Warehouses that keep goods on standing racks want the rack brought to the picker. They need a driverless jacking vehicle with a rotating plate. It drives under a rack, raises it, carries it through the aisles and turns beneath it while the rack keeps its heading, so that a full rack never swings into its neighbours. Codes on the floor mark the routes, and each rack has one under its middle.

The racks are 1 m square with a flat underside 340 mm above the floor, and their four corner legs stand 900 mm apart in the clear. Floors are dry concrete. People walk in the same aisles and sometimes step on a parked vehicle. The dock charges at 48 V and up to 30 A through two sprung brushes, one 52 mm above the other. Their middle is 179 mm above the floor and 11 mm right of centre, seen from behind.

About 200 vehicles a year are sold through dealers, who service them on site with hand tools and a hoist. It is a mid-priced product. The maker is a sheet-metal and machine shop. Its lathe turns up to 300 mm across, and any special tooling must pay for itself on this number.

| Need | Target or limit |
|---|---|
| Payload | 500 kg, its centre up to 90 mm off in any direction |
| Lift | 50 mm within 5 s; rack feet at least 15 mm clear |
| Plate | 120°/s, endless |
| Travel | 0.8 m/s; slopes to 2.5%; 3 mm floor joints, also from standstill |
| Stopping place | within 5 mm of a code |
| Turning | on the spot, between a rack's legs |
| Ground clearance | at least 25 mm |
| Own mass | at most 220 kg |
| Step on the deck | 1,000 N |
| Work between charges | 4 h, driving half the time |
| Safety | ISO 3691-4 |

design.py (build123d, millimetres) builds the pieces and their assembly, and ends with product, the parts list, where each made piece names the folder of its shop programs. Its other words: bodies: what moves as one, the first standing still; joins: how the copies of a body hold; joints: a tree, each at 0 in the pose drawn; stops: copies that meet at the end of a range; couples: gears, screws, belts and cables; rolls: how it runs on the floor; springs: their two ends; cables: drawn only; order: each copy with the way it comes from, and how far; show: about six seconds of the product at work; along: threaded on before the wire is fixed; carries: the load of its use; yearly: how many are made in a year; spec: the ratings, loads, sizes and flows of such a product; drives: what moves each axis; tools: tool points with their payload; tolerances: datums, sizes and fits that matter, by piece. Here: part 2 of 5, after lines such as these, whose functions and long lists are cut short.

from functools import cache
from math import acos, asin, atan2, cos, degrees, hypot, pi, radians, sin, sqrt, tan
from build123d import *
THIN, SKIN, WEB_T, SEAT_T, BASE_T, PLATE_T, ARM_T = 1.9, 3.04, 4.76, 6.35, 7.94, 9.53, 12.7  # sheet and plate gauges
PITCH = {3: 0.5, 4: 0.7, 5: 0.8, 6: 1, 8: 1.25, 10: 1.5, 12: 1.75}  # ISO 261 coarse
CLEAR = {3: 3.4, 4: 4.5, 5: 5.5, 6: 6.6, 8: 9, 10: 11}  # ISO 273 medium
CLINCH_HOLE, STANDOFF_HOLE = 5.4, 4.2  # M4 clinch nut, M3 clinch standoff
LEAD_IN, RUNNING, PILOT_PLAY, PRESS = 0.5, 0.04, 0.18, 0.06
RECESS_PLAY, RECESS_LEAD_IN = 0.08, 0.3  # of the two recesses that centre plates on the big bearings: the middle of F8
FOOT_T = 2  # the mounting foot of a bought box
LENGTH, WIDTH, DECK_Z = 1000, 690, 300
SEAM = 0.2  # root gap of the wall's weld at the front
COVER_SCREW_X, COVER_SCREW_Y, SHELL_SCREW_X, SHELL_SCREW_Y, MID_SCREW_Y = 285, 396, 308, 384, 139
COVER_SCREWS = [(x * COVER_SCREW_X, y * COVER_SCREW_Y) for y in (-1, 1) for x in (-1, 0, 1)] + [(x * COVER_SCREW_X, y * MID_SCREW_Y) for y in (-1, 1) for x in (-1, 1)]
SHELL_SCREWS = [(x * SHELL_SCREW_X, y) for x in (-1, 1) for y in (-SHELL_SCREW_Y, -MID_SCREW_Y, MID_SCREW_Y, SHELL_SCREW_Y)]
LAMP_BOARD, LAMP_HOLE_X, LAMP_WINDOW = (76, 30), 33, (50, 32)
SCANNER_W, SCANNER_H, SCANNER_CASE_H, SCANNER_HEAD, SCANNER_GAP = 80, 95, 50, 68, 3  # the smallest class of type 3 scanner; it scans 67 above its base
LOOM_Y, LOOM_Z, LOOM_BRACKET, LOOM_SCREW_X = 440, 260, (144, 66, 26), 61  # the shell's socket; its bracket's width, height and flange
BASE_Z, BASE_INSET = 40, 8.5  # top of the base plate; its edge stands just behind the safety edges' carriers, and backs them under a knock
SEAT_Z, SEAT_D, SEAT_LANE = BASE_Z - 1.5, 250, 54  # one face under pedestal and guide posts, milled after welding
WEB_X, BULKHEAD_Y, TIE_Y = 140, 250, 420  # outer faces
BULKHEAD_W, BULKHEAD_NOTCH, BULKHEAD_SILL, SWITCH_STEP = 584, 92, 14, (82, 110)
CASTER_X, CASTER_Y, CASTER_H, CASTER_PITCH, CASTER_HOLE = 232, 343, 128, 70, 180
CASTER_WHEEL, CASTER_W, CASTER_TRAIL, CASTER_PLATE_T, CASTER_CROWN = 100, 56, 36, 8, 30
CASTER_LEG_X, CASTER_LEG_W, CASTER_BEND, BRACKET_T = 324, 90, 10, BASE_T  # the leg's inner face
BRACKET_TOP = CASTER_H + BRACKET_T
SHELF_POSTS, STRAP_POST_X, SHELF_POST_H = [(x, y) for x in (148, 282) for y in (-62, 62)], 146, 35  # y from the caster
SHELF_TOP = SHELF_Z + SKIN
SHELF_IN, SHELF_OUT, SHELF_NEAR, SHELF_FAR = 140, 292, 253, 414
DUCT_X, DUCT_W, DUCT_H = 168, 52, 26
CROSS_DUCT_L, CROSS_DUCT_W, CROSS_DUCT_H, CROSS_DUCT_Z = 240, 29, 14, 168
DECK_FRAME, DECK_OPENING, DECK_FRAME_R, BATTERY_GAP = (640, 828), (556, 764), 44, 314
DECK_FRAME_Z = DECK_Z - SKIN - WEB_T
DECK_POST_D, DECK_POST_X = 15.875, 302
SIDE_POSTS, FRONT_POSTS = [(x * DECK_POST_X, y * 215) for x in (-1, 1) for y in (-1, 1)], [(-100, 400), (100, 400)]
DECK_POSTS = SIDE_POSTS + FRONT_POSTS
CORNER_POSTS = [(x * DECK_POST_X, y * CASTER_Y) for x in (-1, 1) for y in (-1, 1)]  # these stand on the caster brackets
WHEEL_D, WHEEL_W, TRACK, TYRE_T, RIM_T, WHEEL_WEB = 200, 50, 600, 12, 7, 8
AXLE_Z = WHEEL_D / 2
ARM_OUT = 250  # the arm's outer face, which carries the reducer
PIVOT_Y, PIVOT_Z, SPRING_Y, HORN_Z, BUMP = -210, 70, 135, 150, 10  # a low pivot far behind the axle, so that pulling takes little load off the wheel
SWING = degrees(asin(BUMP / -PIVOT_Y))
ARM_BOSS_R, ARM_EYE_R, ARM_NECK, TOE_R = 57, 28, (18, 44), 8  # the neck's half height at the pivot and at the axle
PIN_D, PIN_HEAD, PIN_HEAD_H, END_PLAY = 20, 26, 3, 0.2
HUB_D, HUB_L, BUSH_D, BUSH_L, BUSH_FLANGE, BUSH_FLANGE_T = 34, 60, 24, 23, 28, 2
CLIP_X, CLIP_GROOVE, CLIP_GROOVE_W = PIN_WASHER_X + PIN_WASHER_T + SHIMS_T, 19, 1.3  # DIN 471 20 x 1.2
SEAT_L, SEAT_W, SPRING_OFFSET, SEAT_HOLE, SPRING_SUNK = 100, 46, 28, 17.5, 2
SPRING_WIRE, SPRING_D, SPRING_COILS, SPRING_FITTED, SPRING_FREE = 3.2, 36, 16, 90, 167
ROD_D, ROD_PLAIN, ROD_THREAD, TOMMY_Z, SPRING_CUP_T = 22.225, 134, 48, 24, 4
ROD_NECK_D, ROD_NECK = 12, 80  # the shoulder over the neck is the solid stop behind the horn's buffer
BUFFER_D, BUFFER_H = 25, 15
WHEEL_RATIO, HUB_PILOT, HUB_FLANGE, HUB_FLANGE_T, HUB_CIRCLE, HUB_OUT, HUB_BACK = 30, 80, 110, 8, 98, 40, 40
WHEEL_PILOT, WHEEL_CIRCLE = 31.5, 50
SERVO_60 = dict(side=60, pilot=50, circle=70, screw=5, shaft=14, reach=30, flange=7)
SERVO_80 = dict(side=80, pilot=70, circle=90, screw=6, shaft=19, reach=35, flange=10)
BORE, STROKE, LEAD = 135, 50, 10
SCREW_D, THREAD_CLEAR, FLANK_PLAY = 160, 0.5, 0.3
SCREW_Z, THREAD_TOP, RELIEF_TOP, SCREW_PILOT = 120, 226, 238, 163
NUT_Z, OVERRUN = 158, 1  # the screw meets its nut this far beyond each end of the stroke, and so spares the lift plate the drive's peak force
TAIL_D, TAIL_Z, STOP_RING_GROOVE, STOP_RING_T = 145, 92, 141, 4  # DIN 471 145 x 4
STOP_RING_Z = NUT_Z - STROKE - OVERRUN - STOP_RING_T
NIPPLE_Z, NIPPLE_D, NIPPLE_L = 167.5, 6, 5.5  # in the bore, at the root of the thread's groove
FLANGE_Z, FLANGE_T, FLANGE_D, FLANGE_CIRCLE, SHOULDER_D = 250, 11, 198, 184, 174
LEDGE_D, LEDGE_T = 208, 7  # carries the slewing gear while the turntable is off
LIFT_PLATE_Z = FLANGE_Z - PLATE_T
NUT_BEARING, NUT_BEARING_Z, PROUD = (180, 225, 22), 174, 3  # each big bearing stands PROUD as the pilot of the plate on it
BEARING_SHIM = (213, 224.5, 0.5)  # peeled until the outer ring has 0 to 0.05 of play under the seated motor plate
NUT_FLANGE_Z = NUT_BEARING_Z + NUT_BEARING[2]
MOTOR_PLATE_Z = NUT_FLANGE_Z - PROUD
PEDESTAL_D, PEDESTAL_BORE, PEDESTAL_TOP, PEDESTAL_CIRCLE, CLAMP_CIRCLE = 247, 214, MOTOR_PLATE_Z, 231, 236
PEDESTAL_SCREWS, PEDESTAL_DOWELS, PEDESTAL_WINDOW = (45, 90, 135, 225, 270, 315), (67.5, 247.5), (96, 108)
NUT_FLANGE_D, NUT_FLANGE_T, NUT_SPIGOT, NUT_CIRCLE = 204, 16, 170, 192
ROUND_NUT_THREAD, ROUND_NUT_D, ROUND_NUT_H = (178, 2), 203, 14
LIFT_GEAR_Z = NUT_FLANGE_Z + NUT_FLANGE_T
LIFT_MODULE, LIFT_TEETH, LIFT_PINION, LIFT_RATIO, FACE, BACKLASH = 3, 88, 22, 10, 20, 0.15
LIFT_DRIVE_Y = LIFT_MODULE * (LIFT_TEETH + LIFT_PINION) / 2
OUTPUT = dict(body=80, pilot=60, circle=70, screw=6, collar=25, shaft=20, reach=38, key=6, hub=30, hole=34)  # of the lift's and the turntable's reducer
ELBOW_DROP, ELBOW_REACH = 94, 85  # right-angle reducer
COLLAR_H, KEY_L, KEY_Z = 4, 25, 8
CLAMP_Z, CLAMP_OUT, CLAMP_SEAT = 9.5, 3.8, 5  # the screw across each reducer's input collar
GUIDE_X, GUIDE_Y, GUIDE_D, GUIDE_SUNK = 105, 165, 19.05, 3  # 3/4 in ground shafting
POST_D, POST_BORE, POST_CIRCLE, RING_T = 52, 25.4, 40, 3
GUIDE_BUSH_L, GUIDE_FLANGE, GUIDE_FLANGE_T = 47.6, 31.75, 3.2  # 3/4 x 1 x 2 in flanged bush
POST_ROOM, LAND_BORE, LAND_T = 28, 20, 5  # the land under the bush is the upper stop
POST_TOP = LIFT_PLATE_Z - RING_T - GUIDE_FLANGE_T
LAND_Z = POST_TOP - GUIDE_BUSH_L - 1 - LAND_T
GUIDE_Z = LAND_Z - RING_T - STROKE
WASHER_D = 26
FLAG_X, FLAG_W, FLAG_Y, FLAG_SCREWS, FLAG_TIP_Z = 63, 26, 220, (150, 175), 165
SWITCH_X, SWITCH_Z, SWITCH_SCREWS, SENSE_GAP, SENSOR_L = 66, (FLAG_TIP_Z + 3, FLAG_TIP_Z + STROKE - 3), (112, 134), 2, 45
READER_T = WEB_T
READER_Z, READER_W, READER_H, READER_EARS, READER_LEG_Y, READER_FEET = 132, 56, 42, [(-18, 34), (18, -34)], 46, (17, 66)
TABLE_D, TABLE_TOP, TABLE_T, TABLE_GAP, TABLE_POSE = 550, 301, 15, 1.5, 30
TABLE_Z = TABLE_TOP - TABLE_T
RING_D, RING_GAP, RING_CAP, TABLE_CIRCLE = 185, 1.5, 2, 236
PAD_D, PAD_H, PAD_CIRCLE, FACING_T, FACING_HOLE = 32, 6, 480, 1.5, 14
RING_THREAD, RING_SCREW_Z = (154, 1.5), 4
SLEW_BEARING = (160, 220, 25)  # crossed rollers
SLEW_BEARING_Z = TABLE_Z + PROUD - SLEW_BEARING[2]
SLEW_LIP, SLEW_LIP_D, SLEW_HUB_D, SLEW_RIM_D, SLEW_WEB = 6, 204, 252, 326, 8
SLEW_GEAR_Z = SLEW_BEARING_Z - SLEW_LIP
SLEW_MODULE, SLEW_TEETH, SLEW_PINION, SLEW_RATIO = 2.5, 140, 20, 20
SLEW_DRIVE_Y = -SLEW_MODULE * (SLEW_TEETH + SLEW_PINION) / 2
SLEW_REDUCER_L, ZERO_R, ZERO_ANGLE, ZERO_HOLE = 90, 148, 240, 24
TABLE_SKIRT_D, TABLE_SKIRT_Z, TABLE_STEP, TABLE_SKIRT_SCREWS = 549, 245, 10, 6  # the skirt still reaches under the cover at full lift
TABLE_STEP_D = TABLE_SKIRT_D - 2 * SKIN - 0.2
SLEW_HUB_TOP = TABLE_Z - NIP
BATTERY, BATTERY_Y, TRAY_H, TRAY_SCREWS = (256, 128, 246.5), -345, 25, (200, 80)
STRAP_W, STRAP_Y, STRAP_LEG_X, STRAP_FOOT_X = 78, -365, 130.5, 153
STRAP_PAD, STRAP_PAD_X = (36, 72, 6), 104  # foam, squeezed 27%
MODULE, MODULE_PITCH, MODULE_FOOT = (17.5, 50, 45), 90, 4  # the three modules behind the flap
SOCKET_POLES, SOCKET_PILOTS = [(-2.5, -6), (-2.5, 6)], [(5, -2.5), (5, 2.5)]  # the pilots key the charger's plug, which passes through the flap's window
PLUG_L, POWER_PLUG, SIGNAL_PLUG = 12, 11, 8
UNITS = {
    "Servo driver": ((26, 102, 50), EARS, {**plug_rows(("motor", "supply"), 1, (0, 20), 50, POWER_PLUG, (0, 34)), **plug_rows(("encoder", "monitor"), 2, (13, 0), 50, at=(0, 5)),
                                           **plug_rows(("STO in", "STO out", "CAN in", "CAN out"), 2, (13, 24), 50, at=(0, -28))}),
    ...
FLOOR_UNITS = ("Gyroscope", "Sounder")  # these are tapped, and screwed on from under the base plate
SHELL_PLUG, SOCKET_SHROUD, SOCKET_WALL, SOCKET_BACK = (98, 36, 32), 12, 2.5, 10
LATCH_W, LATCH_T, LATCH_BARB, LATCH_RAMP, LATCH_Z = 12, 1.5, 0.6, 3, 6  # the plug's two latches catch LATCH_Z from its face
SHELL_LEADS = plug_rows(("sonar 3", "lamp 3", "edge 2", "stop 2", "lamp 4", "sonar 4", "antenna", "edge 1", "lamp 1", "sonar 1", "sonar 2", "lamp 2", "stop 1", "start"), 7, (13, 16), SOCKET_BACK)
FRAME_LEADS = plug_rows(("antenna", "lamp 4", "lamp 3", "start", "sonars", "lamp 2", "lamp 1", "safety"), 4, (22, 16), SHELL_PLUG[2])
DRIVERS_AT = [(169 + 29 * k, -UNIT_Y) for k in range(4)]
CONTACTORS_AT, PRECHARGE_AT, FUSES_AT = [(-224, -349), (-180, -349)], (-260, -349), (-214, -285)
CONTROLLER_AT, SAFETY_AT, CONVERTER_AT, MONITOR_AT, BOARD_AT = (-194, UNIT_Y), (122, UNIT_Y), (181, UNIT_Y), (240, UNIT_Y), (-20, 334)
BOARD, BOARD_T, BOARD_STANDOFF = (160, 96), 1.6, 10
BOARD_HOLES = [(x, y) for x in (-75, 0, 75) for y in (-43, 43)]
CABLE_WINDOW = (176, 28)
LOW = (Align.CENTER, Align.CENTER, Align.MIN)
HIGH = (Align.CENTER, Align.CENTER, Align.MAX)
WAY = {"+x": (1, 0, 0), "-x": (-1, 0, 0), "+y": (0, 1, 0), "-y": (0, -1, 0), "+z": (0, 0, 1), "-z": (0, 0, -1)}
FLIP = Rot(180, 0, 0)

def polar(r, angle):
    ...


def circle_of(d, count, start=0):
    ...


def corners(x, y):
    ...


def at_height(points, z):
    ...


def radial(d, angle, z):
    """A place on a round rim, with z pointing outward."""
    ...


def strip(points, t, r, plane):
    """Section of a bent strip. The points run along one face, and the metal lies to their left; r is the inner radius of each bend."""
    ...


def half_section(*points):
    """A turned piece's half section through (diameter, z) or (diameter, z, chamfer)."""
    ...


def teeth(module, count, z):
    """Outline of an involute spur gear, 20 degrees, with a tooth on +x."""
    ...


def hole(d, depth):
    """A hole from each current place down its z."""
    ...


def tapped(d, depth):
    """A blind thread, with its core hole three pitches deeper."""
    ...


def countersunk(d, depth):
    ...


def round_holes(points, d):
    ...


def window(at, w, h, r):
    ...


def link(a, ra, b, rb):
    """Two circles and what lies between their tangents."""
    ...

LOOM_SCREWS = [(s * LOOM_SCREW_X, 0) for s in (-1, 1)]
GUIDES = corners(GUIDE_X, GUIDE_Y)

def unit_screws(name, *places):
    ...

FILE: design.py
def make_caster_bracket():
    """Bridges from the web to a leg on the base plate. y = 0 is the caster's axis."""
    half, taper_x, neck_x = CASTER_Y - BULKHEAD_Y, BULKHEAD_W / 2, CASTER_LEG_X - CASTER_BEND - 4
    with BuildPart() as bracket:
        extrude(strip([(WEB_X, CASTER_H), (CASTER_LEG_X, CASTER_H), (CASTER_LEG_X, BASE_Z)], BRACKET_T, CASTER_BEND, Plane.XZ), half, both=True)
        with BuildSketch():
            side = [(WEB_X, half), (taper_x, half), (neck_x, CASTER_LEG_W / 2), (WIDTH / 2, CASTER_LEG_W / 2)]
            Polygon(*[(x, -y) for x, y in side], *side[::-1], align=None)
        extrude(amount=BRACKET_TOP, mode=Mode.INTERSECT)
        for points, d in (([(CASTER_X + x, y) for x, y in corners(CASTER_PITCH / 2, CASTER_PITCH / 2)], 8), ([*SHELF_POSTS, (STRAP_POST_X, 0)], 4), ([(DECK_POST_X, 0)], CLEAR[6])):
            with Locations(*at_height(points, BRACKET_TOP)):
                hole(d, BRACKET_T)
    return bracket.part


def make_pivot_lug():
    with BuildPart() as lug:
        with BuildSketch():
            link((0, 0), 22, (0, BASE_Z - PIVOT_Z), 28)
            split(bisect_by=Plane.XZ.offset(PIVOT_Z - BASE_Z), keep=Keep.BOTTOM)
            Circle(PIN_D / 2, mode=Mode.SUBTRACT)
        extrude(amount=PLATE_T)
    return lug.part


def cable_channel(w, h, length, ties):
    with BuildPart() as tray:
        extrude(strip([(-w / 2, h), (-w / 2, 0), (w / 2, 0), (w / 2, h)], THIN, THIN, Plane.XZ), length / 2, both=True)
        with BuildSketch():  # slots for cable ties
            with GridLocations(24, 100, *ties):
                SlotOverall(10, 4, rotation=90)
        extrude(amount=THIN, mode=Mode.SUBTRACT)
    return tray.part


def make_cable_tray():
    return cable_channel(DUCT_W, DUCT_H, 2 * BULKHEAD_Y, (2, 5))


def make_cross_duct():
    """Takes the leads from the power shelf to the drivers, well below the turntable's skirt."""
    return cable_channel(CROSS_DUCT_W, CROSS_DUCT_H, CROSS_DUCT_L, (1, 3))


def deck_post(foot):
    with BuildPart() as post:
        Cylinder(DECK_POST_D / 2, DECK_FRAME_Z - foot, align=LOW)
        with Locations(FLIP):
            tapped(6, 15)
        with Locations((0, 0, DECK_FRAME_Z - foot)):
            tapped(5, 14)
    return post.part


def make_deck_post():
    return deck_post(BASE_Z)


def make_corner_post():
    return deck_post(BRACKET_TOP)


STRAP_NUT = (0, -COVER_SCREW_Y)
DECK_FRAME_SCREWS = [at for at in COVER_SCREWS + SHELL_SCREWS if at != STRAP_NUT]


def make_deck_frame():
    """Lies under the seam and carries both the shell and the deck cover. The battery lifts out through the gap at its rear."""
    with BuildPart() as frame:
        with BuildSketch():
            RectangleRounded(*DECK_FRAME, DECK_FRAME_R)
            window((0, 0), *DECK_OPENING, 10)
            window(STRAP_NUT, BATTERY_GAP, 80, 5)
            round_holes(DECK_FRAME_SCREWS, 4)
        extrude(amount=WEB_T)
        with Locations(*at_height(DECK_POSTS + CORNER_POSTS, WEB_T)):
            countersunk(5, WEB_T)
    return frame.part


# ================================================================ drive modules
ARM_AXLE, SEAT_UNDER = (-PIVOT_Y, AXLE_Z - PIVOT_Z), AXLE_Z + SPRING_SUNK - SEAT_T
HORN_BUFFER_Y = WEB_T - BULKHEAD_Y


def toes():
    """From the pivot, the toes that meet their buffers at full droop (under the nose) and at full bump (on the horn)."""
    a, nose, horn = radians(SWING), SPRING_Y - PIVOT_Y, HORN_Z - PIVOT_Z
    return (nose, (BASE_Z + BUFFER_H + TOE_R - PIVOT_Z + nose * sin(a)) / cos(a)), ((HORN_BUFFER_Y + BUFFER_H + TOE_R - PIVOT_Y + horn * sin(a)) / cos(a), horn)


def make_swing_arm():
    """x runs from the pivot to the axle and on to the nose."""
    (axle, rise), (toe, horn), (low, high) = ARM_AXLE, toes(), ARM_NECK
    nose, seat = toe[0], SEAT_UNDER - PIVOT_Z
    with BuildPart() as arm:
        with BuildSketch():
            link((0, 0), ARM_EYE_R, horn, TOE_R)
            Polygon((0, -low), (axle, rise - high), (nose - 30, toe[1]), (nose + SEAT_W / 2, toe[1]), (nose + SEAT_W / 2, seat), (nose - 30, seat), (axle, rise + high), (0, low), align=None)
            for at, r in ((ARM_AXLE, ARM_BOSS_R), (toe, TOE_R)):
                with Locations(at):
                    Circle(r)
            round_holes([(0, 0)], HUB_D + 0.4)
            round_holes([ARM_AXLE], HUB_PILOT)
            round_holes([(axle + x, rise + y) for x, y in circle_of(HUB_CIRCLE, 8, 22.5)], 5)
        extrude(amount=ARM_T)
    return arm.part


def make_pivot_hub():
    with BuildPart() as hub:
        revolve(half_section((BUSH_D, 0, LEAD_IN), (HUB_D, 0, 1), (HUB_D, HUB_L, 1), (BUSH_D, HUB_L, LEAD_IN)), Axis.Z)
    return hub.part


def make_spring_seat():
    with BuildPart() as seat:
        with BuildSketch():
            RectangleRounded(SEAT_L, SEAT_W, 8)
            round_holes([(-SPRING_OFFSET, 0), (SPRING_OFFSET, 0)], SEAT_HOLE)
        extrude(amount=SEAT_T)
        with Locations((-SPRING_OFFSET, 0, SEAT_T), (SPRING_OFFSET, 0, SEAT_T)):
            hole(SPRING_D + 1, SPRING_SUNK)
    return seat.part


def flanged_bush(bore, d, length, flange, t):
    """Oil-filled sintered bronze, with its bore as pressed in. z = 0 is under the flange."""
    with BuildPart() as bush:
        revolve(half_section((bore, -length, LEAD_IN), (d + PRESS, -length, LEAD_IN), (d + PRESS, 0), (flange, 0), (flange, t), (bore, t, LEAD_IN)), Axis.Z)
    return bush.part


def make_pivot_bush():
    return flanged_bush(PIN_D + RUNNING / 2, BUSH_D, BUSH_L, BUSH_FLANGE, BUSH_FLANGE_T)


PIN_GROOVE = CLIP_X - (WEB_X - WEB_T)
PIN_L = PIN_GROOVE + 5


def make_pivot_pin():
    d = PIN_D - RUNNING
    with BuildPart() as pin:
        revolve(half_section((0, -PIN_HEAD_H), (PIN_HEAD, -PIN_HEAD_H, LEAD_IN), (PIN_HEAD, 0), (d, 0), (d, PIN_GROOVE), (CLIP_GROOVE, PIN_GROOVE), (CLIP_GROOVE, PIN_GROOVE + CLIP_GROOVE_W),
                             (d, PIN_GROOVE + CLIP_GROOVE_W), (d, PIN_L, 1), (0, PIN_L)), Axis.Z)
    return pin.part


def make_spring_rod():
    """Screwed to the base plate from below. A tommy bar in the cross hole holds it while the locknut on its M10 sets the preload.
    Its neck passes through the spring seat, which meets the shoulder before the wheel's servo can reach the frame."""
    with BuildPart() as rod:
        revolve(half_section((0, 0), (ROD_NECK_D, 0, LEAD_IN), (ROD_NECK_D, ROD_NECK), (ROD_D, ROD_NECK, LEAD_IN), (ROD_D, ROD_PLAIN, 1), (8, ROD_PLAIN), (8, ROD_PLAIN + 2.5),
                             (10, ROD_PLAIN + 2.5), (10, ROD_PLAIN + ROD_THREAD, 1), (0, ROD_PLAIN + ROD_THREAD)), Axis.Z)
        with Locations(FLIP):
            tapped(6, 12)
        with Locations((0, 0, TOMMY_Z)):
            Cylinder(2, 2 * ROD_NECK_D, rotation=(0, 90, 0), mode=Mode.SUBTRACT)
    return rod.part


def make_spring_cup():
    spigot = SPRING_D - 2 * SPRING_WIRE - 1
    with BuildPart() as cup:
        revolve(half_section((10.5, -6), (spigot, -6, 1), (spigot, 0), (SPRING_D + 1, 0), (SPRING_D + 1, SPRING_CUP_T, LEAD_IN), (10.5, SPRING_CUP_T)), Axis.Z)
    return cup.part


def make_suspension_spring():
    with BuildPart() as spring:
        Cylinder(SPRING_D / 2, SPRING_FITTED, align=LOW)
        Cylinder(SPRING_D / 2 - SPRING_WIRE, SPRING_FITTED, align=LOW, mode=Mode.SUBTRACT)
    return spring.part


RIM_D = WHEEL_D - 2 * TYRE_T
WEB_Z = ARM_OUT + HUB_OUT - TRACK / 2


def make_wheel_hub():
    """Dished outward, for a wide track. z = 0 is the middle of the tread."""
    inside, half = RIM_D - 2 * RIM_T, WHEEL_W / 2
    with BuildPart() as hub:
        revolve(half_section((WHEEL_PILOT, WEB_Z, LEAD_IN), (inside, WEB_Z, 3), (inside, -half, 1), (RIM_D, -half), (RIM_D, half), (inside, half, 1), (inside, WEB_Z + WHEEL_WEB, 3), (WHEEL_PILOT, WEB_Z + WHEEL_WEB)), Axis.Z)
        with Locations(*at_height(circle_of(WHEEL_CIRCLE, 8), WEB_Z + WHEEL_WEB)):
            hole(CLEAR[6], WHEEL_WEB)
    return hub.part


def make_tyre():
    """Hard rubber, vulcanised onto the hub."""
    with BuildPart() as tyre:
        revolve(half_section((RIM_D, -WHEEL_W / 2), (WHEEL_D, -WHEEL_W / 2, 3), (WHEEL_D, WHEEL_W / 2, 3), (RIM_D, WHEEL_W / 2)), Axis.Z)
    return tyre.part


def groove_half(d, way):
    """Half the width of the thread's groove at a diameter, in the screw (1) or the nut (-1)."""
    return LEAD / 4 + FLANK_PLAY / 4 + way * (d - SCREW_D + LEAD / 2) / 2 * tan(radians(15))


def thread_groove(deep_d, open_d, z):
    """One turn of the trapezoidal groove, from its root at deep_d out past open_d; its middle crosses +x at height z."""
    pitch_d, way = SCREW_D - LEAD / 2, 1 if open_d > deep_d else -1
    with BuildPart() as groove:
        with BuildSketch(Plane.XZ):
            Polygon(*[(d / 2, z + s * groove_half(d, way)) for d, s in ((deep_d, -1), (open_d + way, -1), (open_d + way, 1), (deep_d, 1))][::way], align=None)
        with BuildLine():
            Helix(LEAD, LEAD, pitch_d / 2, center=(0, 0, z))
        sweep(is_frenet=True)
    return groove.part


SCREW_ROOT, NUT_BORE, NUT_ROOT = SCREW_D - LEAD - 2 * THREAD_CLEAR, SCREW_D - LEAD, SCREW_D + 2 * THREAD_CLEAR
SCREW_TOP, RING_Z = TABLE_TOP - RING_CAP - 0.5, SLEW_BEARING_Z + SLEW_BEARING[2]
NUT_TOP = RELIEF_TOP - OVERRUN
RELIEF_D = SCREW_ROOT - 0.6


def lift_screw_section():
    seat, (thread, pitch) = SLEW_BEARING[0], RING_THREAD
    groove = [(TAIL_D, STOP_RING_Z - 0.15), (STOP_RING_GROOVE, STOP_RING_Z - 0.15), (STOP_RING_GROOVE, STOP_RING_Z + STOP_RING_T), (TAIL_D, STOP_RING_Z + STOP_RING_T)]
    return half_section((BORE, TAIL_Z, 1), (TAIL_D, TAIL_Z, LEAD_IN), *groove, (TAIL_D, SCREW_Z), (SCREW_D, SCREW_Z, 2), (SCREW_D, THREAD_TOP),
                        (RELIEF_D, THREAD_TOP), (RELIEF_D, RELIEF_TOP), (SCREW_PILOT - PILOT_PLAY, RELIEF_TOP, LEAD_IN), (SCREW_PILOT - PILOT_PLAY, FLANGE_Z),
                        (LEDGE_D, FLANGE_Z, LEAD_IN), (LEDGE_D, FLANGE_Z + LEDGE_T), (FLANGE_D, FLANGE_Z + LEDGE_T), (FLANGE_D, FLANGE_Z + FLANGE_T, LEAD_IN), (SHOULDER_D, FLANGE_Z + FLANGE_T), (SHOULDER_D, SLEW_BEARING_Z), (seat, SLEW_BEARING_Z), (seat, RING_Z - 2.5, LEAD_IN),
                        (thread - 2 * pitch, RING_Z - 2.5), (thread - 2 * pitch, RING_Z + 0.5), (thread, RING_Z + 0.5), (thread, SCREW_TOP, 1), (BORE, SCREW_TOP))


NIPPLE = radial(BORE, 270, NIPPLE_Z) * FLIP


def make_lift_screw():
    """The hollow screw. Its head is the seat of the slewing bearing, so the load goes straight down it. The nipple in its bore greases the nut's whole length as it rises."""
    with BuildPart() as screw:
        revolve(lift_screw_section(), Axis.Z)
        turn = thread_groove(SCREW_ROOT, SCREW_D, SCREW_Z - LEAD)
        for k in range(int((THREAD_TOP - SCREW_Z) / LEAD) + 2):
            add(Pos(0, 0, k * LEAD) * turn, mode=Mode.SUBTRACT, clean=False)
        with Locations(*at_height(circle_of(FLANGE_CIRCLE, 8, 22.5), FLANGE_Z + FLANGE_T)):
            hole(6, FLANGE_T)
        with Locations(NIPPLE * Pos(0, 0, 1)):
            hole(NIPPLE_D, (SCREW_D - BORE) / 2 + 2)
    return screw.part


NUT_GROOVE_Z = SCREW_Z + LEAD * 2.5


def lift_nut_section():
    seat, (thread, pitch) = NUT_BEARING[0], ROUND_NUT_THREAD
    return half_section((NUT_BORE, NUT_Z, 2), (thread, NUT_Z, 1.5), (thread, NUT_BEARING_Z - 3), (thread - 2 * pitch, NUT_BEARING_Z - 3), (thread - 2 * pitch, NUT_BEARING_Z + 1), (seat, NUT_BEARING_Z + 1, LEAD_IN), (seat, NUT_FLANGE_Z),
                        (NUT_FLANGE_D, NUT_FLANGE_Z, LEAD_IN), (NUT_FLANGE_D, LIFT_GEAR_Z, LEAD_IN), (NUT_SPIGOT - PILOT_PLAY, LIFT_GEAR_Z), (NUT_SPIGOT - PILOT_PLAY, NUT_TOP, LEAD_IN), (NUT_BORE, NUT_TOP, 2))


def make_lift_nut():
    with BuildPart() as nut:
        revolve(lift_nut_section(), Axis.Z)
        turn = thread_groove(NUT_ROOT, NUT_BORE, NUT_GROOVE_Z)
        for k in range(int((NUT_TOP - NUT_GROOVE_Z) / LEAD) + 1):
            add(Pos(0, 0, k * LEAD) * turn, mode=Mode.SUBTRACT, clean=False)
        with Locations(*at_height(circle_of(NUT_CIRCLE, 8, 22.5), LIFT_GEAR_Z)):
            hole(6, NUT_FLANGE_T)
    return nut.part


def make_round_nut():
    """Holds the bearing on the lift nut: holes for a pin spanner, and a locking screw."""
    with BuildPart() as nut:
        revolve(half_section((ROUND_NUT_THREAD[0], 0, 1), (ROUND_NUT_D, 0, 1), (ROUND_NUT_D, ROUND_NUT_H, 2), (ROUND_NUT_THREAD[0], ROUND_NUT_H, 1)), Axis.Z)
        with Locations(*[radial(ROUND_NUT_D, a, ROUND_NUT_H / 2 - 1) for a in (45, 135, 225, 315)]):
            hole(6, 6)
        with Locations(radial(ROUND_NUT_D, 0, ROUND_NUT_H / 2 - 1)):
            hole(5, 16)
    return nut.part


def make_pedestal():
    """The wheel motors reach into it through its two windows. z = 0 is its foot."""
    top, seat = PEDESTAL_TOP - SEAT_Z, NUT_BEARING_Z - SEAT_Z
    with BuildPart() as pedestal:
        revolve(half_section((PEDESTAL_BORE, 0, LEAD_IN), (PEDESTAL_D, 0, LEAD_IN), (PEDESTAL_D, top, LEAD_IN), (NUT_BEARING[1], top, LEAD_IN), (NUT_BEARING[1], seat), (PEDESTAL_BORE, seat)), Axis.Z)
        with BuildSketch(Plane.YZ):
            RectangleRounded(PEDESTAL_WINDOW[0], 2 * PEDESTAL_WINDOW[1], 10)
        extrude(amount=PEDESTAL_D, both=True, mode=Mode.SUBTRACT)
        with Locations(*at_height(circle_of(CLAMP_CIRCLE, 8, 22.5), top)):
            tapped(5, 13)
        with Locations(*[Pos(*polar(PEDESTAL_CIRCLE / 2, a), 0) * FLIP for a in PEDESTAL_SCREWS]):
            tapped(8, 17)
        with Locations(*[Pos(*polar(PEDESTAL_CIRCLE / 2, a), 0) * FLIP for a in PEDESTAL_DOWELS]):
            hole(8, 15)
            with Locations((0, 0, -15)):
                Cone(0, 3.9, 2.3, align=HIGH, mode=Mode.SUBTRACT)
    return pedestal.part


def reducer_seat(y, output):
    """The pilot recess in a plate's underside, the shaft's hole and the four screw holes."""
    with Locations(Pos(0, y, 0) * FLIP):
        hole(output["pilot"], 3.5)
        hole(output["hole"], PLATE_T)
    with Locations(*[(u, y + v, PLATE_T) for u, v in circle_of(output["circle"], 4, 45)]):
        hole(CLEAR[output["screw"]], PLATE_T)


NUT_RECESS = PROUD + BEARING_SHIM[2]


def bearing_recess(bearing, depth):
    """The wall of a recess that fits over a bearing's outer ring, from its mouth to its floor."""
    d = bearing[1] + RECESS_PLAY
    return [(d + 2 * RECESS_LEAD_IN, 0), (d, RECESS_LEAD_IN), (d, depth)]


def make_motor_plate():
    """Seats flat on the pedestal and carries the lift drive. The bearing centres it, and is kept down by it through a shim."""
    with BuildPart() as plate:
        with BuildSketch():
            link((0, 0), 90, (0, LIFT_DRIVE_Y), 44)
            Circle(PEDESTAL_D / 2 + 1.5)
            Circle(NUT_FLANGE_D / 2 + 4, mode=Mode.SUBTRACT)
            round_holes(circle_of(CLAMP_CIRCLE, 8, 22.5), CLEAR[5])
        extrude(amount=PLATE_T)
        revolve(half_section((0, 0), *bearing_recess(NUT_BEARING, NUT_RECESS), (0, NUT_RECESS)), Axis.Z, mode=Mode.SUBTRACT)
        reducer_seat(LIFT_DRIVE_Y, OUTPUT)
    return plate.part


def make_lift_gear():
    with BuildPart() as gear:
        extrude(teeth(LIFT_MODULE, LIFT_TEETH, 0), FACE, dir=(0, 0, 1))
        revolve(half_section((0, 0), (NUT_SPIGOT + 2, 0), (NUT_SPIGOT, 1), (NUT_SPIGOT, FACE - 1), (NUT_SPIGOT + 2, FACE), (0, FACE)), Axis.Z, mode=Mode.SUBTRACT)
        with Locations(*at_height(circle_of(NUT_CIRCLE, 8, 22.5), FACE)):
            hole(CLEAR[6], FACE)
            hole(11, 6.5)
    return gear.part


def keyway_to(output):
    return output["shaft"] / 2 + 2.8  # DIN 6885


def pinion(module, count, output, teeth_z):
    """z = 0 is the reducer's face; the hub stands on the shaft's collar."""
    top = teeth_z + FACE + 2
    with BuildPart() as wheel:
        extrude(teeth(module, count, teeth_z), FACE + 2, dir=(0, 0, 1))
        with Locations((0, 0, COLLAR_H)):
            Cylinder(output["hub"] / 2, teeth_z - COLLAR_H, align=LOW)
        revolve(half_section((0, COLLAR_H), (output["shaft"] + 1, COLLAR_H), (output["shaft"], COLLAR_H + 0.5), (output["shaft"], top), (0, top)), Axis.Z, mode=Mode.SUBTRACT)
        Box(keyway_to(output), output["key"], top, align=(Align.MIN, Align.CENTER, Align.MIN), mode=Mode.SUBTRACT)
    return wheel.part


LIFT_TEETH_Z, SLEW_TEETH_Z = LIFT_GEAR_Z - 1 - MOTOR_PLATE_Z, SLEW_GEAR_Z - 1 - LIFT_PLATE_Z


def make_lift_pinion():
    return pinion(LIFT_MODULE, LIFT_PINION, OUTPUT, LIFT_TEETH_Z)


def make_end_washer():
    with BuildPart() as washer:
        Cylinder(WASHER_D / 2, WEB_T, align=LOW)
        with Locations((0, 0, WEB_T)):
            countersunk(6, WEB_T)
    return washer.part


def make_stop_washer():
    """Four of them bring the buffer rings up to the posts at the top of the stroke."""
    with BuildPart() as washer:
        with BuildSketch():
            Circle(WASHER_D / 2)
            Circle(3.1, mode=Mode.SUBTRACT)
        extrude(amount=WEB_T)
    return washer.part


def make_lift_plate():
    """Keeps the screw from turning, through the four guide shafts, and carries the slewing drive."""
    with BuildPart() as plate:
        with BuildSketch() as outline:
            RectangleRounded(2 * GUIDE_X + 46, 2 * GUIDE_Y + 46, 23)
            with Locations((0, SLEW_DRIVE_Y + 20)):
                RectangleRounded(90, 124, 20)
            window((0, LIFT_DRIVE_Y + 20), 84, 124, 16)
            for s in (-1, 1):
                window((s * (GUIDE_X + 60), 0), 110, 200, 20)
            fillet([v for v in outline.vertices() if abs(abs(v.Y) - GUIDE_Y - 23) < 0.01 and abs(v.X) < 50], 5)
            Circle(SCREW_PILOT / 2, mode=Mode.SUBTRACT)
            round_holes(circle_of(FLANGE_CIRCLE, 8, 22.5), CLEAR[6])
            round_holes(GUIDES, CLEAR[8])
            round_holes([(FLAG_X, y) for y in FLAG_SCREWS], 5)
            round_holes([polar(ZERO_R, ZERO_ANGLE)], 12)
        extrude(amount=PLATE_T)
        with Locations(*[Pos(x, y, 0) * FLIP for x, y in GUIDES]):
            hole(GUIDE_D + RUNNING, GUIDE_SUNK)
        reducer_seat(SLEW_DRIVE_Y, OUTPUT)
    return plate.part


def make_guide_post():
    top, land = POST_TOP - SEAT_Z, LAND_Z - SEAT_Z
    with BuildPart() as post:
        revolve(half_section((POST_ROOM, 0), (POST_D, 0, LEAD_IN), (POST_D, top, LEAD_IN), (POST_BORE, top, LEAD_IN), (POST_BORE, land + LAND_T), (LAND_BORE, land + LAND_T), (LAND_BORE, land), (POST_ROOM, land)), Axis.Z)
        with Locations(*[Pos(x, y, 0) * FLIP for x, y in circle_of(POST_CIRCLE, 3, 90)]):
            tapped(6, 16)
    return post.part

def make_guide_bush():
    return flanged_bush(GUIDE_D + 2 * RUNNING, POST_BORE, GUIDE_BUSH_L, GUIDE_FLANGE, GUIDE_FLANGE_T)


GUIDE_L = LIFT_PLATE_Z + GUIDE_SUNK - GUIDE_Z


def make_guide_shaft():
    with BuildPart() as shaft:
        revolve(half_section((0, 0), (GUIDE_D, 0, 1), (GUIDE_D, GUIDE_L, 1), (0, GUIDE_L)), Axis.Z)
        with Locations(FLIP):
            tapped(6, 15)
        with Locations((0, 0, GUIDE_L)):
            tapped(8, 16)
    return shaft.part


def make_buffer_ring():
    with BuildPart() as ring:
        with BuildSketch():
            Circle(WASHER_D / 2)
            Circle(GUIDE_D / 2 + 0.1, mode=Mode.SUBTRACT)
        extrude(amount=RING_T)
    return ring.part


def make_switch_flag():
    with BuildPart() as flag:
        extrude(strip([(FLAG_Y, FLAG_TIP_Z - LIFT_PLATE_Z), (FLAG_Y, 0), (FLAG_SCREWS[0] - 9, 0)], SKIN, SKIN, Plane.YZ), FLAG_W / 2, both=True)
        with Locations(*[(0, y, 0) for y in FLAG_SCREWS]):
            hole(CLEAR[5], SKIN)
    return flag.part


def make_switch_bracket():
    """The two limit switches are set in its slots. y here is the height over the floor."""
    low, high = SWITCH_SCREWS[0] - 10, SWITCH_Z[1] + 17
    with BuildPart() as bracket:
        with BuildSketch():
            with Locations((0, (low + high) / 2)):
                RectangleRounded(30, high - low, 5)
            round_holes([(0, z) for z in SWITCH_SCREWS], CLEAR[5])
            with Locations(*[(0, z) for z in SWITCH_Z]):
                SlotCenterToCenter(8, 12.5, rotation=90, mode=Mode.SUBTRACT)
        extrude(amount=SKIN)
    return bracket.part


def make_reader_bracket():
    """A bridge in the screw's bore: one code reader stands on it, and one hangs under it. z = 0 is its foot."""
    top, leg, foot = READER_Z - SEAT_Z, READER_LEG_Y, READER_FEET[1] + 11
    with BuildPart() as bracket:
        extrude(strip([(-foot, 0), (-leg, 0), (-leg, top), (leg, top), (leg, 0), (foot, 0)], READER_T, READER_T, Plane.YZ), READER_W / 2, both=True)
        with Locations(*at_height(corners(*READER_FEET), READER_T)):
            hole(CLEAR[5], READER_T)
        with Locations(*at_height(corners(*READER_EARS[0]), top + READER_T)):
            hole(4, READER_T)
    return bracket.part


# ================================================================ turntable
def make_slewing_gear():
    """Its hub holds the slewing bearing's outer ring."""
    top = SLEW_HUB_TOP - SLEW_GEAR_Z
    with BuildPart() as gear:
        extrude(teeth(SLEW_MODULE, SLEW_TEETH, 0), FACE, dir=(0, 0, 1))
        with Locations((0, 0, FACE)):
            hole(SLEW_RIM_D, FACE - SLEW_WEB)
        Cylinder(SLEW_HUB_D / 2, top, align=LOW)
        revolve(half_section((0, 0), (SLEW_LIP_D, 0), (SLEW_LIP_D, SLEW_LIP), (SLEW_BEARING[1], SLEW_LIP), (SLEW_BEARING[1], top - LEAD_IN), (SLEW_BEARING[1] + 2 * LEAD_IN, top), (0, top)), Axis.Z, mode=Mode.SUBTRACT)
        with Locations(*at_height(circle_of(TABLE_CIRCLE, 8), top)):
            hole(6, 15)
            hole(6 - PITCH[6], top)
        with Locations((*polar(ZERO_R, ZERO_ANGLE), SLEW_WEB)):
            hole(ZERO_HOLE, SLEW_WEB)
    return gear.part


def make_slewing_pinion():
    return pinion(SLEW_MODULE, SLEW_PINION, OUTPUT, SLEW_TEETH_Z)


SKIRT_SCREW_ANGLES, SKIRT_SCREW_Z = [360 * (k + 0.5) / TABLE_SKIRT_SCREWS for k in range(TABLE_SKIRT_SCREWS)], TABLE_Z + TABLE_STEP / 2


def make_turntable():
    """The recess underneath centres it on the bearing, and the step in its rim takes the skirt"""
    bore = RING_D + 2 * RING_GAP
    with BuildPart() as table:
        revolve(half_section((TABLE_STEP_D, 0), (TABLE_STEP_D, TABLE_STEP), (TABLE_D, TABLE_STEP), (TABLE_D, TABLE_T, LEAD_IN), (bore, TABLE_T, LEAD_IN),
                             (bore, PROUD + 1), (SLEW_LIP_D, PROUD + 1), (SLEW_LIP_D, PROUD), *bearing_recess(SLEW_BEARING, PROUD)[::-1]), Axis.Z)
        with Locations(*at_height(circle_of(TABLE_CIRCLE, 8), TABLE_T)):
            hole(CLEAR[6], TABLE_T)
            hole(11, 7)
        with Locations(*at_height(circle_of(PAD_CIRCLE, 4), TABLE_T)):
            hole(6, TABLE_T)
        with Locations(*[radial(TABLE_STEP_D, a, SKIRT_SCREW_Z - TABLE_Z) for a in SKIRT_SCREW_ANGLES]):
            tapped(3, 9)
    return table.part


def make_turntable_skirt():
    """A rolled band that fills the gap under the raised turntable: it leaves no edge to shear a finger, and no way to the gears.."""
    high = TABLE_Z + TABLE_STEP - TABLE_SKIRT_Z
    with BuildPart() as skirt:
        Cylinder(TABLE_SKIRT_D / 2, high, align=LOW)
        Cylinder(TABLE_SKIRT_D / 2 - SKIN, high, align=LOW, mode=Mode.SUBTRACT)
        with Locations((TABLE_SKIRT_D / 2, 0, 0)):
            Box(20, SEAM, high, align=LOW, mode=Mode.SUBTRACT)
        with Locations(*[radial(TABLE_SKIRT_D, a, SKIRT_SCREW_Z - TABLE_SKIRT_Z) for a in SKIRT_SCREW_ANGLES]):
            countersunk(3, SKIN + 1)
    return skirt.part


def make_centre_ring():
    """The nut on the screw's head, which clamps the slewing bearing. Its thread"""
    high, (thread, pitch) = TABLE_TOP - RING_Z, RING_THREAD
    with BuildPart() as ring:
        revolve(half_section((thread, 0, LEAD_IN), (RING_D, 0, LEAD_IN), (RING_D, high, LEAD_IN), (BORE, high, LEAD_IN), (BORE, high - RING_CAP), (thread + 0.6, high - RING_CAP), (thread + 0.6, high - RING_CAP - 3), (thread, high - RING_CAP - 3)), Axis.Z)
        with Locations(*[radial(RING_D, a, high / 2) for a in (0, 180)]):
            hole(5, 6)
        with Locations(radial(RING_D, 90, RING_SCREW_Z)):
            hole(4, 17)
    return ring.part


def make_load_pad():
    high = PAD_H - FACING_T
    with BuildPart() as pad:
        revolve(half_section((0, 0), (PAD_D, 0), (PAD_D, high), (0, high)), Axis.Z)
        with Locations((0, 0, high)):
            countersunk(6, high)
    return pad.part


def make_pad_facing():
    """Hard rubber, bonded on: at a friction of 0.6 the four hold a 500 kg rack against 700 N m, more than the turntable's peak."""
    with BuildPart() as facing:
        with BuildSketch():
            Circle(PAD_D / 2)
            Circle(FACING_HOLE / 2, mode=Mode.SUBTRACT)
        extrude(amount=FACING_T)
    return facing.part


# ================================================================ carriers of the electrics, and the boards
def shelf_posts(side, end):
    return [(side * x, end * CASTER_Y + y) for x, y in SHELF_POSTS]


DRIVER_SCREWS = unit_screws("Servo driver", *DRIVERS_AT)
POWER_SCREWS = unit_screws("Contactor", *CONTACTORS_AT) + unit_screws("Precharge relay", PRECHARGE_AT) + unit_screws("Fuse block", FUSES_AT)
CONTROL_SCREWS = unit_screws("Controller", CONTROLLER_AT) + unit_screws("Safety controller", SAFETY_AT) + unit_screws("Converter", CONVERTER_AT) + unit_screws("Speed monitor", MONITOR_AT)
BOARD_POSTS = [(BOARD_AT[0] + x, BOARD_AT[1] + y) for x, y in BOARD_HOLES]


def rear_shelf(side, screws):
    with BuildPart() as shelf:
        with BuildSketch():
            with Locations((side * (SHELF_IN + SHELF_OUT) / 2, -(SHELF_NEAR + SHELF_FAR) / 2)):
                RectangleRounded(SHELF_OUT - SHELF_IN, SHELF_FAR - SHELF_NEAR, 5)
            round_holes([(side * STRAP_POST_X, -CASTER_Y)], CLEAR[4])
            round_holes(screws, CLINCH_HOLE)
        extrude(amount=SKIN)
        with Locations(*at_height(shelf_posts(side, -1), SKIN)):
            countersunk(4, SKIN)
    return shelf.part


def make_driver_shelf():
    return rear_shelf(1, DRIVER_SCREWS)


def make_power_shelf():
    return rear_shelf(-1, POWER_SCREWS)


def make_electrical_plate():
    with BuildPart() as plate:
        with BuildSketch():
            with Locations((0, (SHELF_NEAR + SHELF_FAR) / 2)):
                RectangleRounded(2 * SHELF_OUT, SHELF_FAR - SHELF_NEAR, 5)
            for x, y in FRONT_POSTS:
                window((x, SHELF_FAR), DECK_POST_D + 8, 2 * (SHELF_FAR - y) + DECK_POST_D + 8, 8)
            window((0, SHELF_NEAR), CABLE_WINDOW[0], 2 * CABLE_WINDOW[1], 8)
            round_holes(CONTROL_SCREWS, CLINCH_HOLE)
            round_holes(BOARD_POSTS, STANDOFF_HOLE)
        extrude(amount=SKIN)
        with Locations(*at_height(shelf_posts(-1, 1) + shelf_posts(1, 1), SKIN)):
            countersunk(4, SKIN)
    return plate.part


def make_battery_tray():
    x, y = BATTERY[0] / 2 + 0.5, BATTERY[1] / 2 + 0.5
    with BuildPart() as tray:
        for half, other, plane in ((x, y, Plane.XZ), (y, x, Plane.YZ)):
            extrude(strip([(half, TRAY_H), (half, SKIN), (-half, SKIN), (-half, TRAY_H)], SKIN, SKIN, plane), other - SKIN - 2, both=True)
        with Locations(*at_height(corners(TRAY_SCREWS[0] / 2, TRAY_SCREWS[1] / 2), SKIN)):
            countersunk(4, SKIN)
    return tray.part


STRAP_Z = DECK_Z - 2 * SKIN


def make_battery_strap():
    """Holds the battery down, and carries the deck cover across the deck frame's gap. Its feet are screwed on from above. z = 0 is the underside of its top."""
    x, foot, drop = STRAP_LEG_X, STRAP_FOOT_X, SHELF_TOP - STRAP_Z
    with BuildPart() as strap:
        extrude(strip([(-foot, drop), (-x, drop), (-x, 0), (x, 0), (x, drop), (foot, drop)], SKIN, SKIN, Plane.XZ), STRAP_W / 2, both=True)
        with Locations(*[(s * STRAP_POST_X, -CASTER_Y - STRAP_Y, drop + SKIN) for s in (-1, 1)]):
            hole(CLEAR[4], SKIN)
        with Locations((0, STRAP_NUT[1] - STRAP_Y, SKIN)):
            hole(CLINCH_HOLE, SKIN)
    return strap.part


def make_strap_pad():
    with BuildPart() as pad:
        with BuildSketch():
            RectangleRounded(*STRAP_PAD[:2], 4)
        extrude(amount=-STRAP_PAD[2])
    return pad.part


def bare_board(size, holes):
    with BuildPart() as board:
        with BuildSketch():
            Rectangle(*size)
            round_holes(holes, 3.2)
        extrude(amount=BOARD_T)
    return board.part


def make_io_board():
    return bare_board(BOARD, BOARD_HOLES)


def make_lamp_board():
    return bare_board(LAMP_BOARD, [(-LAMP_HOLE_X, 0), (LAMP_HOLE_X, 0)])


def plug(at, way, d=POWER_PLUG):
    """A keyed round plug in its socket."""
    with Locations(Location(Plane(at, z_dir=WAY[way]))):
        Cylinder(d / 2 + 1.5, 3, align=LOW)
        Cylinder(d / 2, PLUG_L, align=LOW)


@cache
def make_unit(name):
    """One of the bought boxes in UNITS."""
    size, screws, plugs = UNITS[name]
    with BuildPart() as unit:
        with BuildSketch():
            RectangleRounded(*size[:2], 3)
        extrude(amount=size[2])
        if name in ("Servo driver", "Controller", "Converter"):  # cooling ribs on a flank
            with Locations(*[(size[0] / 2, 0, z) for z in range(10, size[2] - 6, 8)]):
                Box(6, size[1] - 20, 4, mode=Mode.SUBTRACT)
        for at, way, d in plugs.values():
            plug(at, way, d)
        if name in FLOOR_UNITS:
            with Locations(*[Pos(x, y, 0) * FLIP for x, y in screws]):
                hole(4, 7)
        else:
            with BuildSketch():
                RectangleRounded(*[max(size[k], 2 * screws[-1][k] + 10) for k in (0, 1)], 3)
                round_holes(screws, CLEAR[4])
            extrude(amount=FOOT_T)
    return unit.part


def make_shell_socket():
    """All signal leads of the shell end in its back. z = 0 is the face that seats on its bracket."""
    w, h, _ = SHELL_PLUG
    with BuildPart() as socket:
        with BuildSketch():
            RectangleRounded(w, h, 4)
        extrude(amount=SOCKET_BACK)
        with BuildSketch():
            RectangleRounded(2 * LOOM_SCREW_X + 12, h + 8, 4)
            round_holes(LOOM_SCREWS, CLEAR[4])
        extrude(amount=-FOOT_T)
        with BuildSketch():
            RectangleRounded(w + 2 * SOCKET_WALL, h + 2 * SOCKET_WALL, 4 + SOCKET_WALL)
            RectangleRounded(w + 0.1, h + 0.1, 4, mode=Mode.SUBTRACT)
        extrude(amount=-SOCKET_SHROUD)
        x, z = w / 2 + SOCKET_WALL, -FOOT_T - LATCH_Z
        with BuildSketch(Plane.XZ):
            Polygon((x, z), (x, z - LATCH_RAMP), (x + LATCH_BARB, z), align=None)
            mirror(about=Plane.YZ)
        extrude(amount=LATCH_W / 2, both=True)
        for at, way, d in SHELL_LEADS.values():
            plug(at, way, d)
    return socket.part


def make_shell_plug():
    """Hangs on the frame's harness, and latches into the shell's socket once the shell is on."""
    with BuildPart() as hood:
        with BuildSketch():
            RectangleRounded(*SHELL_PLUG[:2], 4)
        extrude(amount=SHELL_PLUG[2])
        side, top = SHELL_PLUG[0] / 2, SHELL_PLUG[2]
        tip = side + SOCKET_WALL + 0.05
        inner, outer, end = tip + LATCH_BARB, tip + LATCH_BARB + LATCH_T, LATCH_Z - LATCH_RAMP
        with BuildSketch(Plane.XZ):
            Polygon((side, top), (side, top - 4), (inner, top - 4), (inner, LATCH_Z), (tip, LATCH_Z), (inner, end), (outer, end), (outer, top), align=None)
            mirror(about=Plane.YZ)
        extrude(amount=LATCH_W / 2, both=True)
        for at, way, d in FRAME_LEADS.values():
            plug(at, way, d)
    return hood.part


def servo_plugs(side):
    return {"power": ((side / 2, 0, -22), "+x"), "encoder": ((side / 2, 0, -46), "+x"), "brake": ((side / 2, 0, -65), "+x")}


@cache
def make_servo(frame, length):
    """Case with stator, encoder and brake. z = 0 is the flange's face."""
    s = SERVO_60 if frame == 60 else SERVO_80
    screws = circle_of(s["circle"], 4, 45)
    with BuildPart() as case:
        with BuildSketch():
            RectangleRounded(frame, frame, 5)
            round_holes(screws, CLEAR[s["screw"]])
        extrude(amount=-s["flange"])
        with BuildSketch() as body:
            Rectangle(frame, frame)
            chamfer(body.vertices(), frame * 0.3)
        extrude(amount=-length)
        Cylinder(s["pilot"] / 2 - 0.02, 3, align=LOW)
        with Locations((0, 0, 3)):
            hole(s["shaft"] + 0.1, length - 6)
        with Locations((0, 0, -14)):
            hole(frame / 2 + 1, 46)
        for at, way in servo_plugs(frame).values():
            plug(at, way, 13)
    return case.part


@cache
def make_rotor(frame, length):
    s = SERVO_60 if frame == 60 else SERVO_80
    with BuildPart() as rotor:
        revolve(half_section((0, 10 - length), (s["shaft"], 10 - length), (s["shaft"], -59.9), (frame / 2, -59.9), (frame / 2, -14.1), (s["shaft"], -14.1), (s["shaft"], s["reach"], LEAD_IN), (0, s["reach"])), Axis.Z)
    return rotor.part


def motor_adapter(place, servo, depth):
    """A reducer's square input flange, from its place up z."""
    with BuildSketch(Plane(place)) as square:
        Rectangle(servo["side"], servo["side"])
        chamfer(square.vertices(), 5)
    extrude(square.sketch, depth)


def clamp_screw(shaft):
    return Pos(shaft / 2 + CLAMP_OUT, CLAMP_SEAT, CLAMP_Z) * Rot(-90, 0, 0)


def motor_socket(place, servo, depth):
    with Locations(place * FLIP):
        hole(servo["pilot"], 3.5)
        hole(servo["shaft"] + 10.1, depth)
        hole(servo["shaft"] + 22, 16.1)
    with Locations(place * clamp_screw(servo["shaft"]) * FLIP):  # the key reaches the clamp screw through this hole
        hole(8, servo["side"] / 2)
    with Locations(*[place * Pos(x, y, 0) * FLIP for x, y in circle_of(servo["circle"], 4, 45)]):
        hole(servo["screw"], 12)


@cache
def make_reducer_input(shaft, length):
    """Clamp coupling and sun gear. z = 0 is the motor's face."""
    with BuildPart() as sun:
        revolve(half_section((shaft, 4, LEAD_IN), (shaft + 18, 4), (shaft + 18, 16), (shaft + 10, 16), (shaft + 10, length), (0, length), (0, 37), (shaft, 37)), Axis.Z)
        Box(shaft + 10, 1.5, 30, align=(Align.MIN, Align.CENTER, Align.MIN), mode=Mode.SUBTRACT)
        with Locations(clamp_screw(shaft)):
            hole(CLEAR[4], CLAMP_SEAT)
            hole(4, 20)
        with Locations(clamp_screw(shaft) * FLIP):
            hole(7.4, 20)
    return sun.part


def make_wheel_reducer():
    """z = 0 is the face that seats on the swing arm."""
    back = Pos(0, 0, -HUB_BACK)
    with BuildPart() as case:
        revolve(half_section((0, 14 - HUB_BACK), (HUB_PILOT - RUNNING, 14 - HUB_BACK, 1), (HUB_PILOT - RUNNING, 0), (HUB_FLANGE, 0), (HUB_FLANGE, HUB_FLANGE_T), (84, HUB_FLANGE_T), (84, HUB_OUT - 4, 2),
                             (63.1, HUB_OUT - 4), (63.1, 27.9), (70.1, 27.9), (70.1, 15.9), (0, 15.9)), Axis.Z)
        motor_adapter(back, SERVO_60, 14)
        motor_socket(back, SERVO_60, HUB_BACK + 16)
        with Locations(*at_height(circle_of(HUB_CIRCLE, 8, 22.5), HUB_FLANGE_T)):
            hole(CLEAR[5], HUB_FLANGE_T)
    return case.part


def make_wheel_flange():
    with BuildPart() as flange:
        revolve(half_section((0, 16), (70, 16), (70, 27.8), (63, 27.8), (63, HUB_OUT), (WHEEL_PILOT - RUNNING, HUB_OUT), (WHEEL_PILOT - RUNNING, HUB_OUT + 5, LEAD_IN), (0, HUB_OUT + 5)), Axis.Z)
        with Locations(*at_height(circle_of(WHEEL_CIRCLE, 8), HUB_OUT)):
            hole(6, 14)
    return flange.part


def output_face(output, depth):
    """A reducer's pilot, tapped holes and the room for its shaft and planet carrier."""
    Cylinder(output["pilot"] / 2 - 0.02, 3, align=LOW)
    with Locations((0, 0, 3)):
        hole(output["collar"] + 0.1, depth + 3)
    with Locations((0, 0, -17.9)):
        hole(output["pilot"] + 0.1, 12.2)
    with Locations(*at_height(circle_of(output["circle"], 4, 45), 0)):
        hole(output["screw"], 13)


def output_shaft(output, depth):
    with BuildPart() as shaft:
        collar, carrier = output["collar"], output["pilot"]
        revolve(half_section((0, -depth), (collar, -depth), (collar, -30), (carrier, -30), (carrier, -18), (collar, -18), (collar, COLLAR_H), (output["shaft"] - 0.02, COLLAR_H), (output["shaft"] - 0.02, output["reach"], LEAD_IN), (0, output["reach"])), Axis.Z)
        with BuildSketch(Plane.YZ.offset(keyway_to(output) - 0.2 - output["key"])):
            with Locations((0, KEY_Z + KEY_L / 2)):
                SlotOverall(KEY_L, output["key"], rotation=90)
        extrude(amount=10, mode=Mode.SUBTRACT)
        with Locations((0, 0, output["reach"])):
            hole(output["screw"], 16)
    return shaft.part


@cache
def make_key(size=OUTPUT["key"]):
    with BuildPart() as key:
        with BuildSketch(Plane.YZ):
            SlotOverall(KEY_L, size, rotation=90)
        extrude(amount=-size)
    return key.part


ELBOW = Location(Plane((0, ELBOW_REACH, -ELBOW_DROP), x_dir=(1, 0, 0), z_dir=(0, -1, 0)))


def make_lift_reducer():
    """z = 0 is the output's face; the motor lies along +y."""
    side = OUTPUT["body"]
    with BuildPart() as case:
        Cylinder(side / 2 - 0.5, ELBOW_DROP, align=HIGH)
        with BuildSketch(Plane.XY.offset(-ELBOW_DROP)):
            RectangleRounded(side, side, 12)
        extrude(amount=side / 2, both=True)
        with Locations(ELBOW):
            Cylinder(36, ELBOW_REACH, align=LOW)
        motor_adapter(ELBOW, SERVO_80, 20)
        motor_socket(ELBOW, SERVO_80, ELBOW_REACH + 10.1)
        output_face(OUTPUT, ELBOW_DROP - 5)
    return case.part


def make_lift_output():
    return output_shaft(OUTPUT, ELBOW_DROP - 14.7)


def make_slewing_reducer():
    back = Pos(0, 0, -SLEW_REDUCER_L)
    with BuildPart() as case:
        Cylinder(OUTPUT["body"] / 2 - 0.5, SLEW_REDUCER_L - 20, align=HIGH)
        motor_adapter(back, SERVO_60, 20)
        motor_socket(back, SERVO_60, SLEW_REDUCER_L - 35)
        output_face(OUTPUT, 36)
    return case.part


def make_slewing_output():
    return output_shaft(OUTPUT, 34.8)


@cache
def make_bearing_ring(size, outer):
    bore, d, width = size
    mid = (bore + d) / 2
    row = [(mid - 5, width), (mid - 5, width / 2 + 5), (mid + 6, width / 2), (mid - 5, width / 2 - 5), (mid - 5, 0)]
    with BuildPart() as ring:
        if outer:
            revolve(half_section((d, 0, 1), (d, width, 1), (mid + 5, width), (mid + 5, width - 1), *[(x + 0.2, min(max(z, 1), width - 1)) for x, z in row], (mid + 5, 1), (mid + 5, 0)), Axis.Z)
        else:
            revolve(half_section((bore, width, 1), (bore, 0, 1), *row[::-1]), Axis.Z)
    return ring.part


def make_caster_plate():
    """z = 0 is the floor."""
    with BuildPart() as plate:
        with BuildSketch(Plane.XY.offset(CASTER_H)):
            RectangleRounded(CASTER_PITCH + 20, CASTER_PITCH + 20, 10)
            round_holes(corners(CASTER_PITCH / 2, CASTER_PITCH / 2), CLEAR[8])
        extrude(amount=-CASTER_PLATE_T)
        top = CASTER_H - CASTER_PLATE_T
        revolve(half_section((40.1, top - 12), (72, top - 12, 2), (72, top), (56.1, top), (56.1, top - 6.1), (40.1, top - 6.1)), Axis.Z)
    return plate.part


def make_caster_fork():
    crown = CASTER_WHEEL + 1.5
    with BuildPart() as fork:
        revolve(half_section((0, crown), (68, crown), (68, crown + 6.3), (40, crown + 6.3), (40, crown + 12.5), (56, crown + 12.5), (56, crown + 17.5), (0, crown + 17.5)), Axis.Z)
        with BuildSketch(Plane.YZ):
            link((0, crown), 30, (-CASTER_TRAIL, CASTER_WHEEL / 2), 16)
            split(bisect_by=Plane.XZ.offset(-crown - 1), keep=Keep.TOP)
            round_holes([(-CASTER_TRAIL, CASTER_WHEEL / 2)], 15.1)
        extrude(amount=8, both=True)
    return fork.part


def make_caster_wheel():
    """Their crowned treads swivel on small patches."""
    half, inner = CASTER_W / 2, 8.2
    rim = CASTER_WHEEL / 2 - CASTER_CROWN + sqrt(CASTER_CROWN ** 2 - ((half - inner) / 2) ** 2)
    with BuildPart() as wheel:
        with BuildSketch(Plane.XZ):
            with BuildLine():
                for s in (-1, 1):
                    Polyline((0, 0), (0, s * half), (rim, s * half))
                    ThreePointArc((rim, s * half), (CASTER_WHEEL / 2, s * (half + inner) / 2), (rim, s * inner))
                    Polyline((rim, s * inner), (7.5, s * inner), (7.5, 0))
            make_face()
        revolve(axis=Axis.Z)
    return wheel.part


def make_rubber_buffer():
    with BuildPart() as buffer:
        revolve(half_section((0, -7), (6, -7), (6, 0), (BUFFER_D, 0), (BUFFER_D, BUFFER_H, 2), (0, BUFFER_H)), Axis.Z)
    return buffer.part


BATTERY_PLUGS = {name: ((-BATTERY[0] / 2, y, z), "-x") for name, y, z in (("plus", 30, 226), ("minus", 50, 226), ("charge", 30, 204), ("data", 50, 204))}


def make_battery():
    with BuildPart() as pack:
        Box(*BATTERY, align=LOW)
        fillet(pack.edges(), 5)
        with Locations(*[(0, s * 38, BATTERY[2]) for s in (-1, 1)]):  # carrying grips
            Box(110, 28, 36, mode=Mode.SUBTRACT)
        for at, way in BATTERY_PLUGS.values():
            plug(at, way, 14)
    return pack.part


MODULE_PLUGS = {"upper": ((0, MODULE[1] / 2, 30), "+y"), "lower": ((0, -MODULE[1] / 2, 30), "-y")}


def make_module(plugs, lever):
    """A switch with its lever, or a touch-proof socket with two poles and two pilot contacts, in a narrow case with two ears."""
    with BuildPart() as module:
        with BuildSketch():
            RectangleRounded(MODULE[0], MODULE_PITCH + 10, 3)
            round_holes([(0, -MODULE_PITCH / 2), (0, MODULE_PITCH / 2)], CLEAR[4])
        extrude(amount=MODULE_FOOT)
        Box(*MODULE, align=LOW)
        if lever:
            Box(12, 7, MODULE[2] + 7, align=LOW)
        else:
            with Locations(*at_height(SOCKET_POLES, MODULE[2])):
                hole(7, 18)
            with Locations(*at_height(SOCKET_PILOTS, MODULE[2])):
                hole(2.5, 12)
        for name in plugs:
            plug(*MODULE_PLUGS[name])
    return module.part


READER_PLUG = ((READER_W / 2, 0, 22), "+x")


def make_code_reader():
    with BuildPart() as reader:
        with BuildSketch():
            RectangleRounded(READER_W, READER_W, 5)
        extrude(amount=READER_H)
        with BuildSketch():
            with Locations(*[(x, y * 0.9) for x, y in READER_EARS]):
                RectangleRounded(12, 19, 3)
            round_holes(READER_EARS, CLEAR[4])
        extrude(amount=4)
        with Locations((0, 0, READER_H)):  # ring light round the lens
            hole(46, 2)
            Cylinder(9, 4)
        plug(*READER_PLUG, 9)
    return reader.part


SCANNER_PLUGS = {name: ((x, -SCANNER_W / 2, SCANNER_CASE_H / 2), "-y") for name, x in (("data", -25), ("field", 25))}
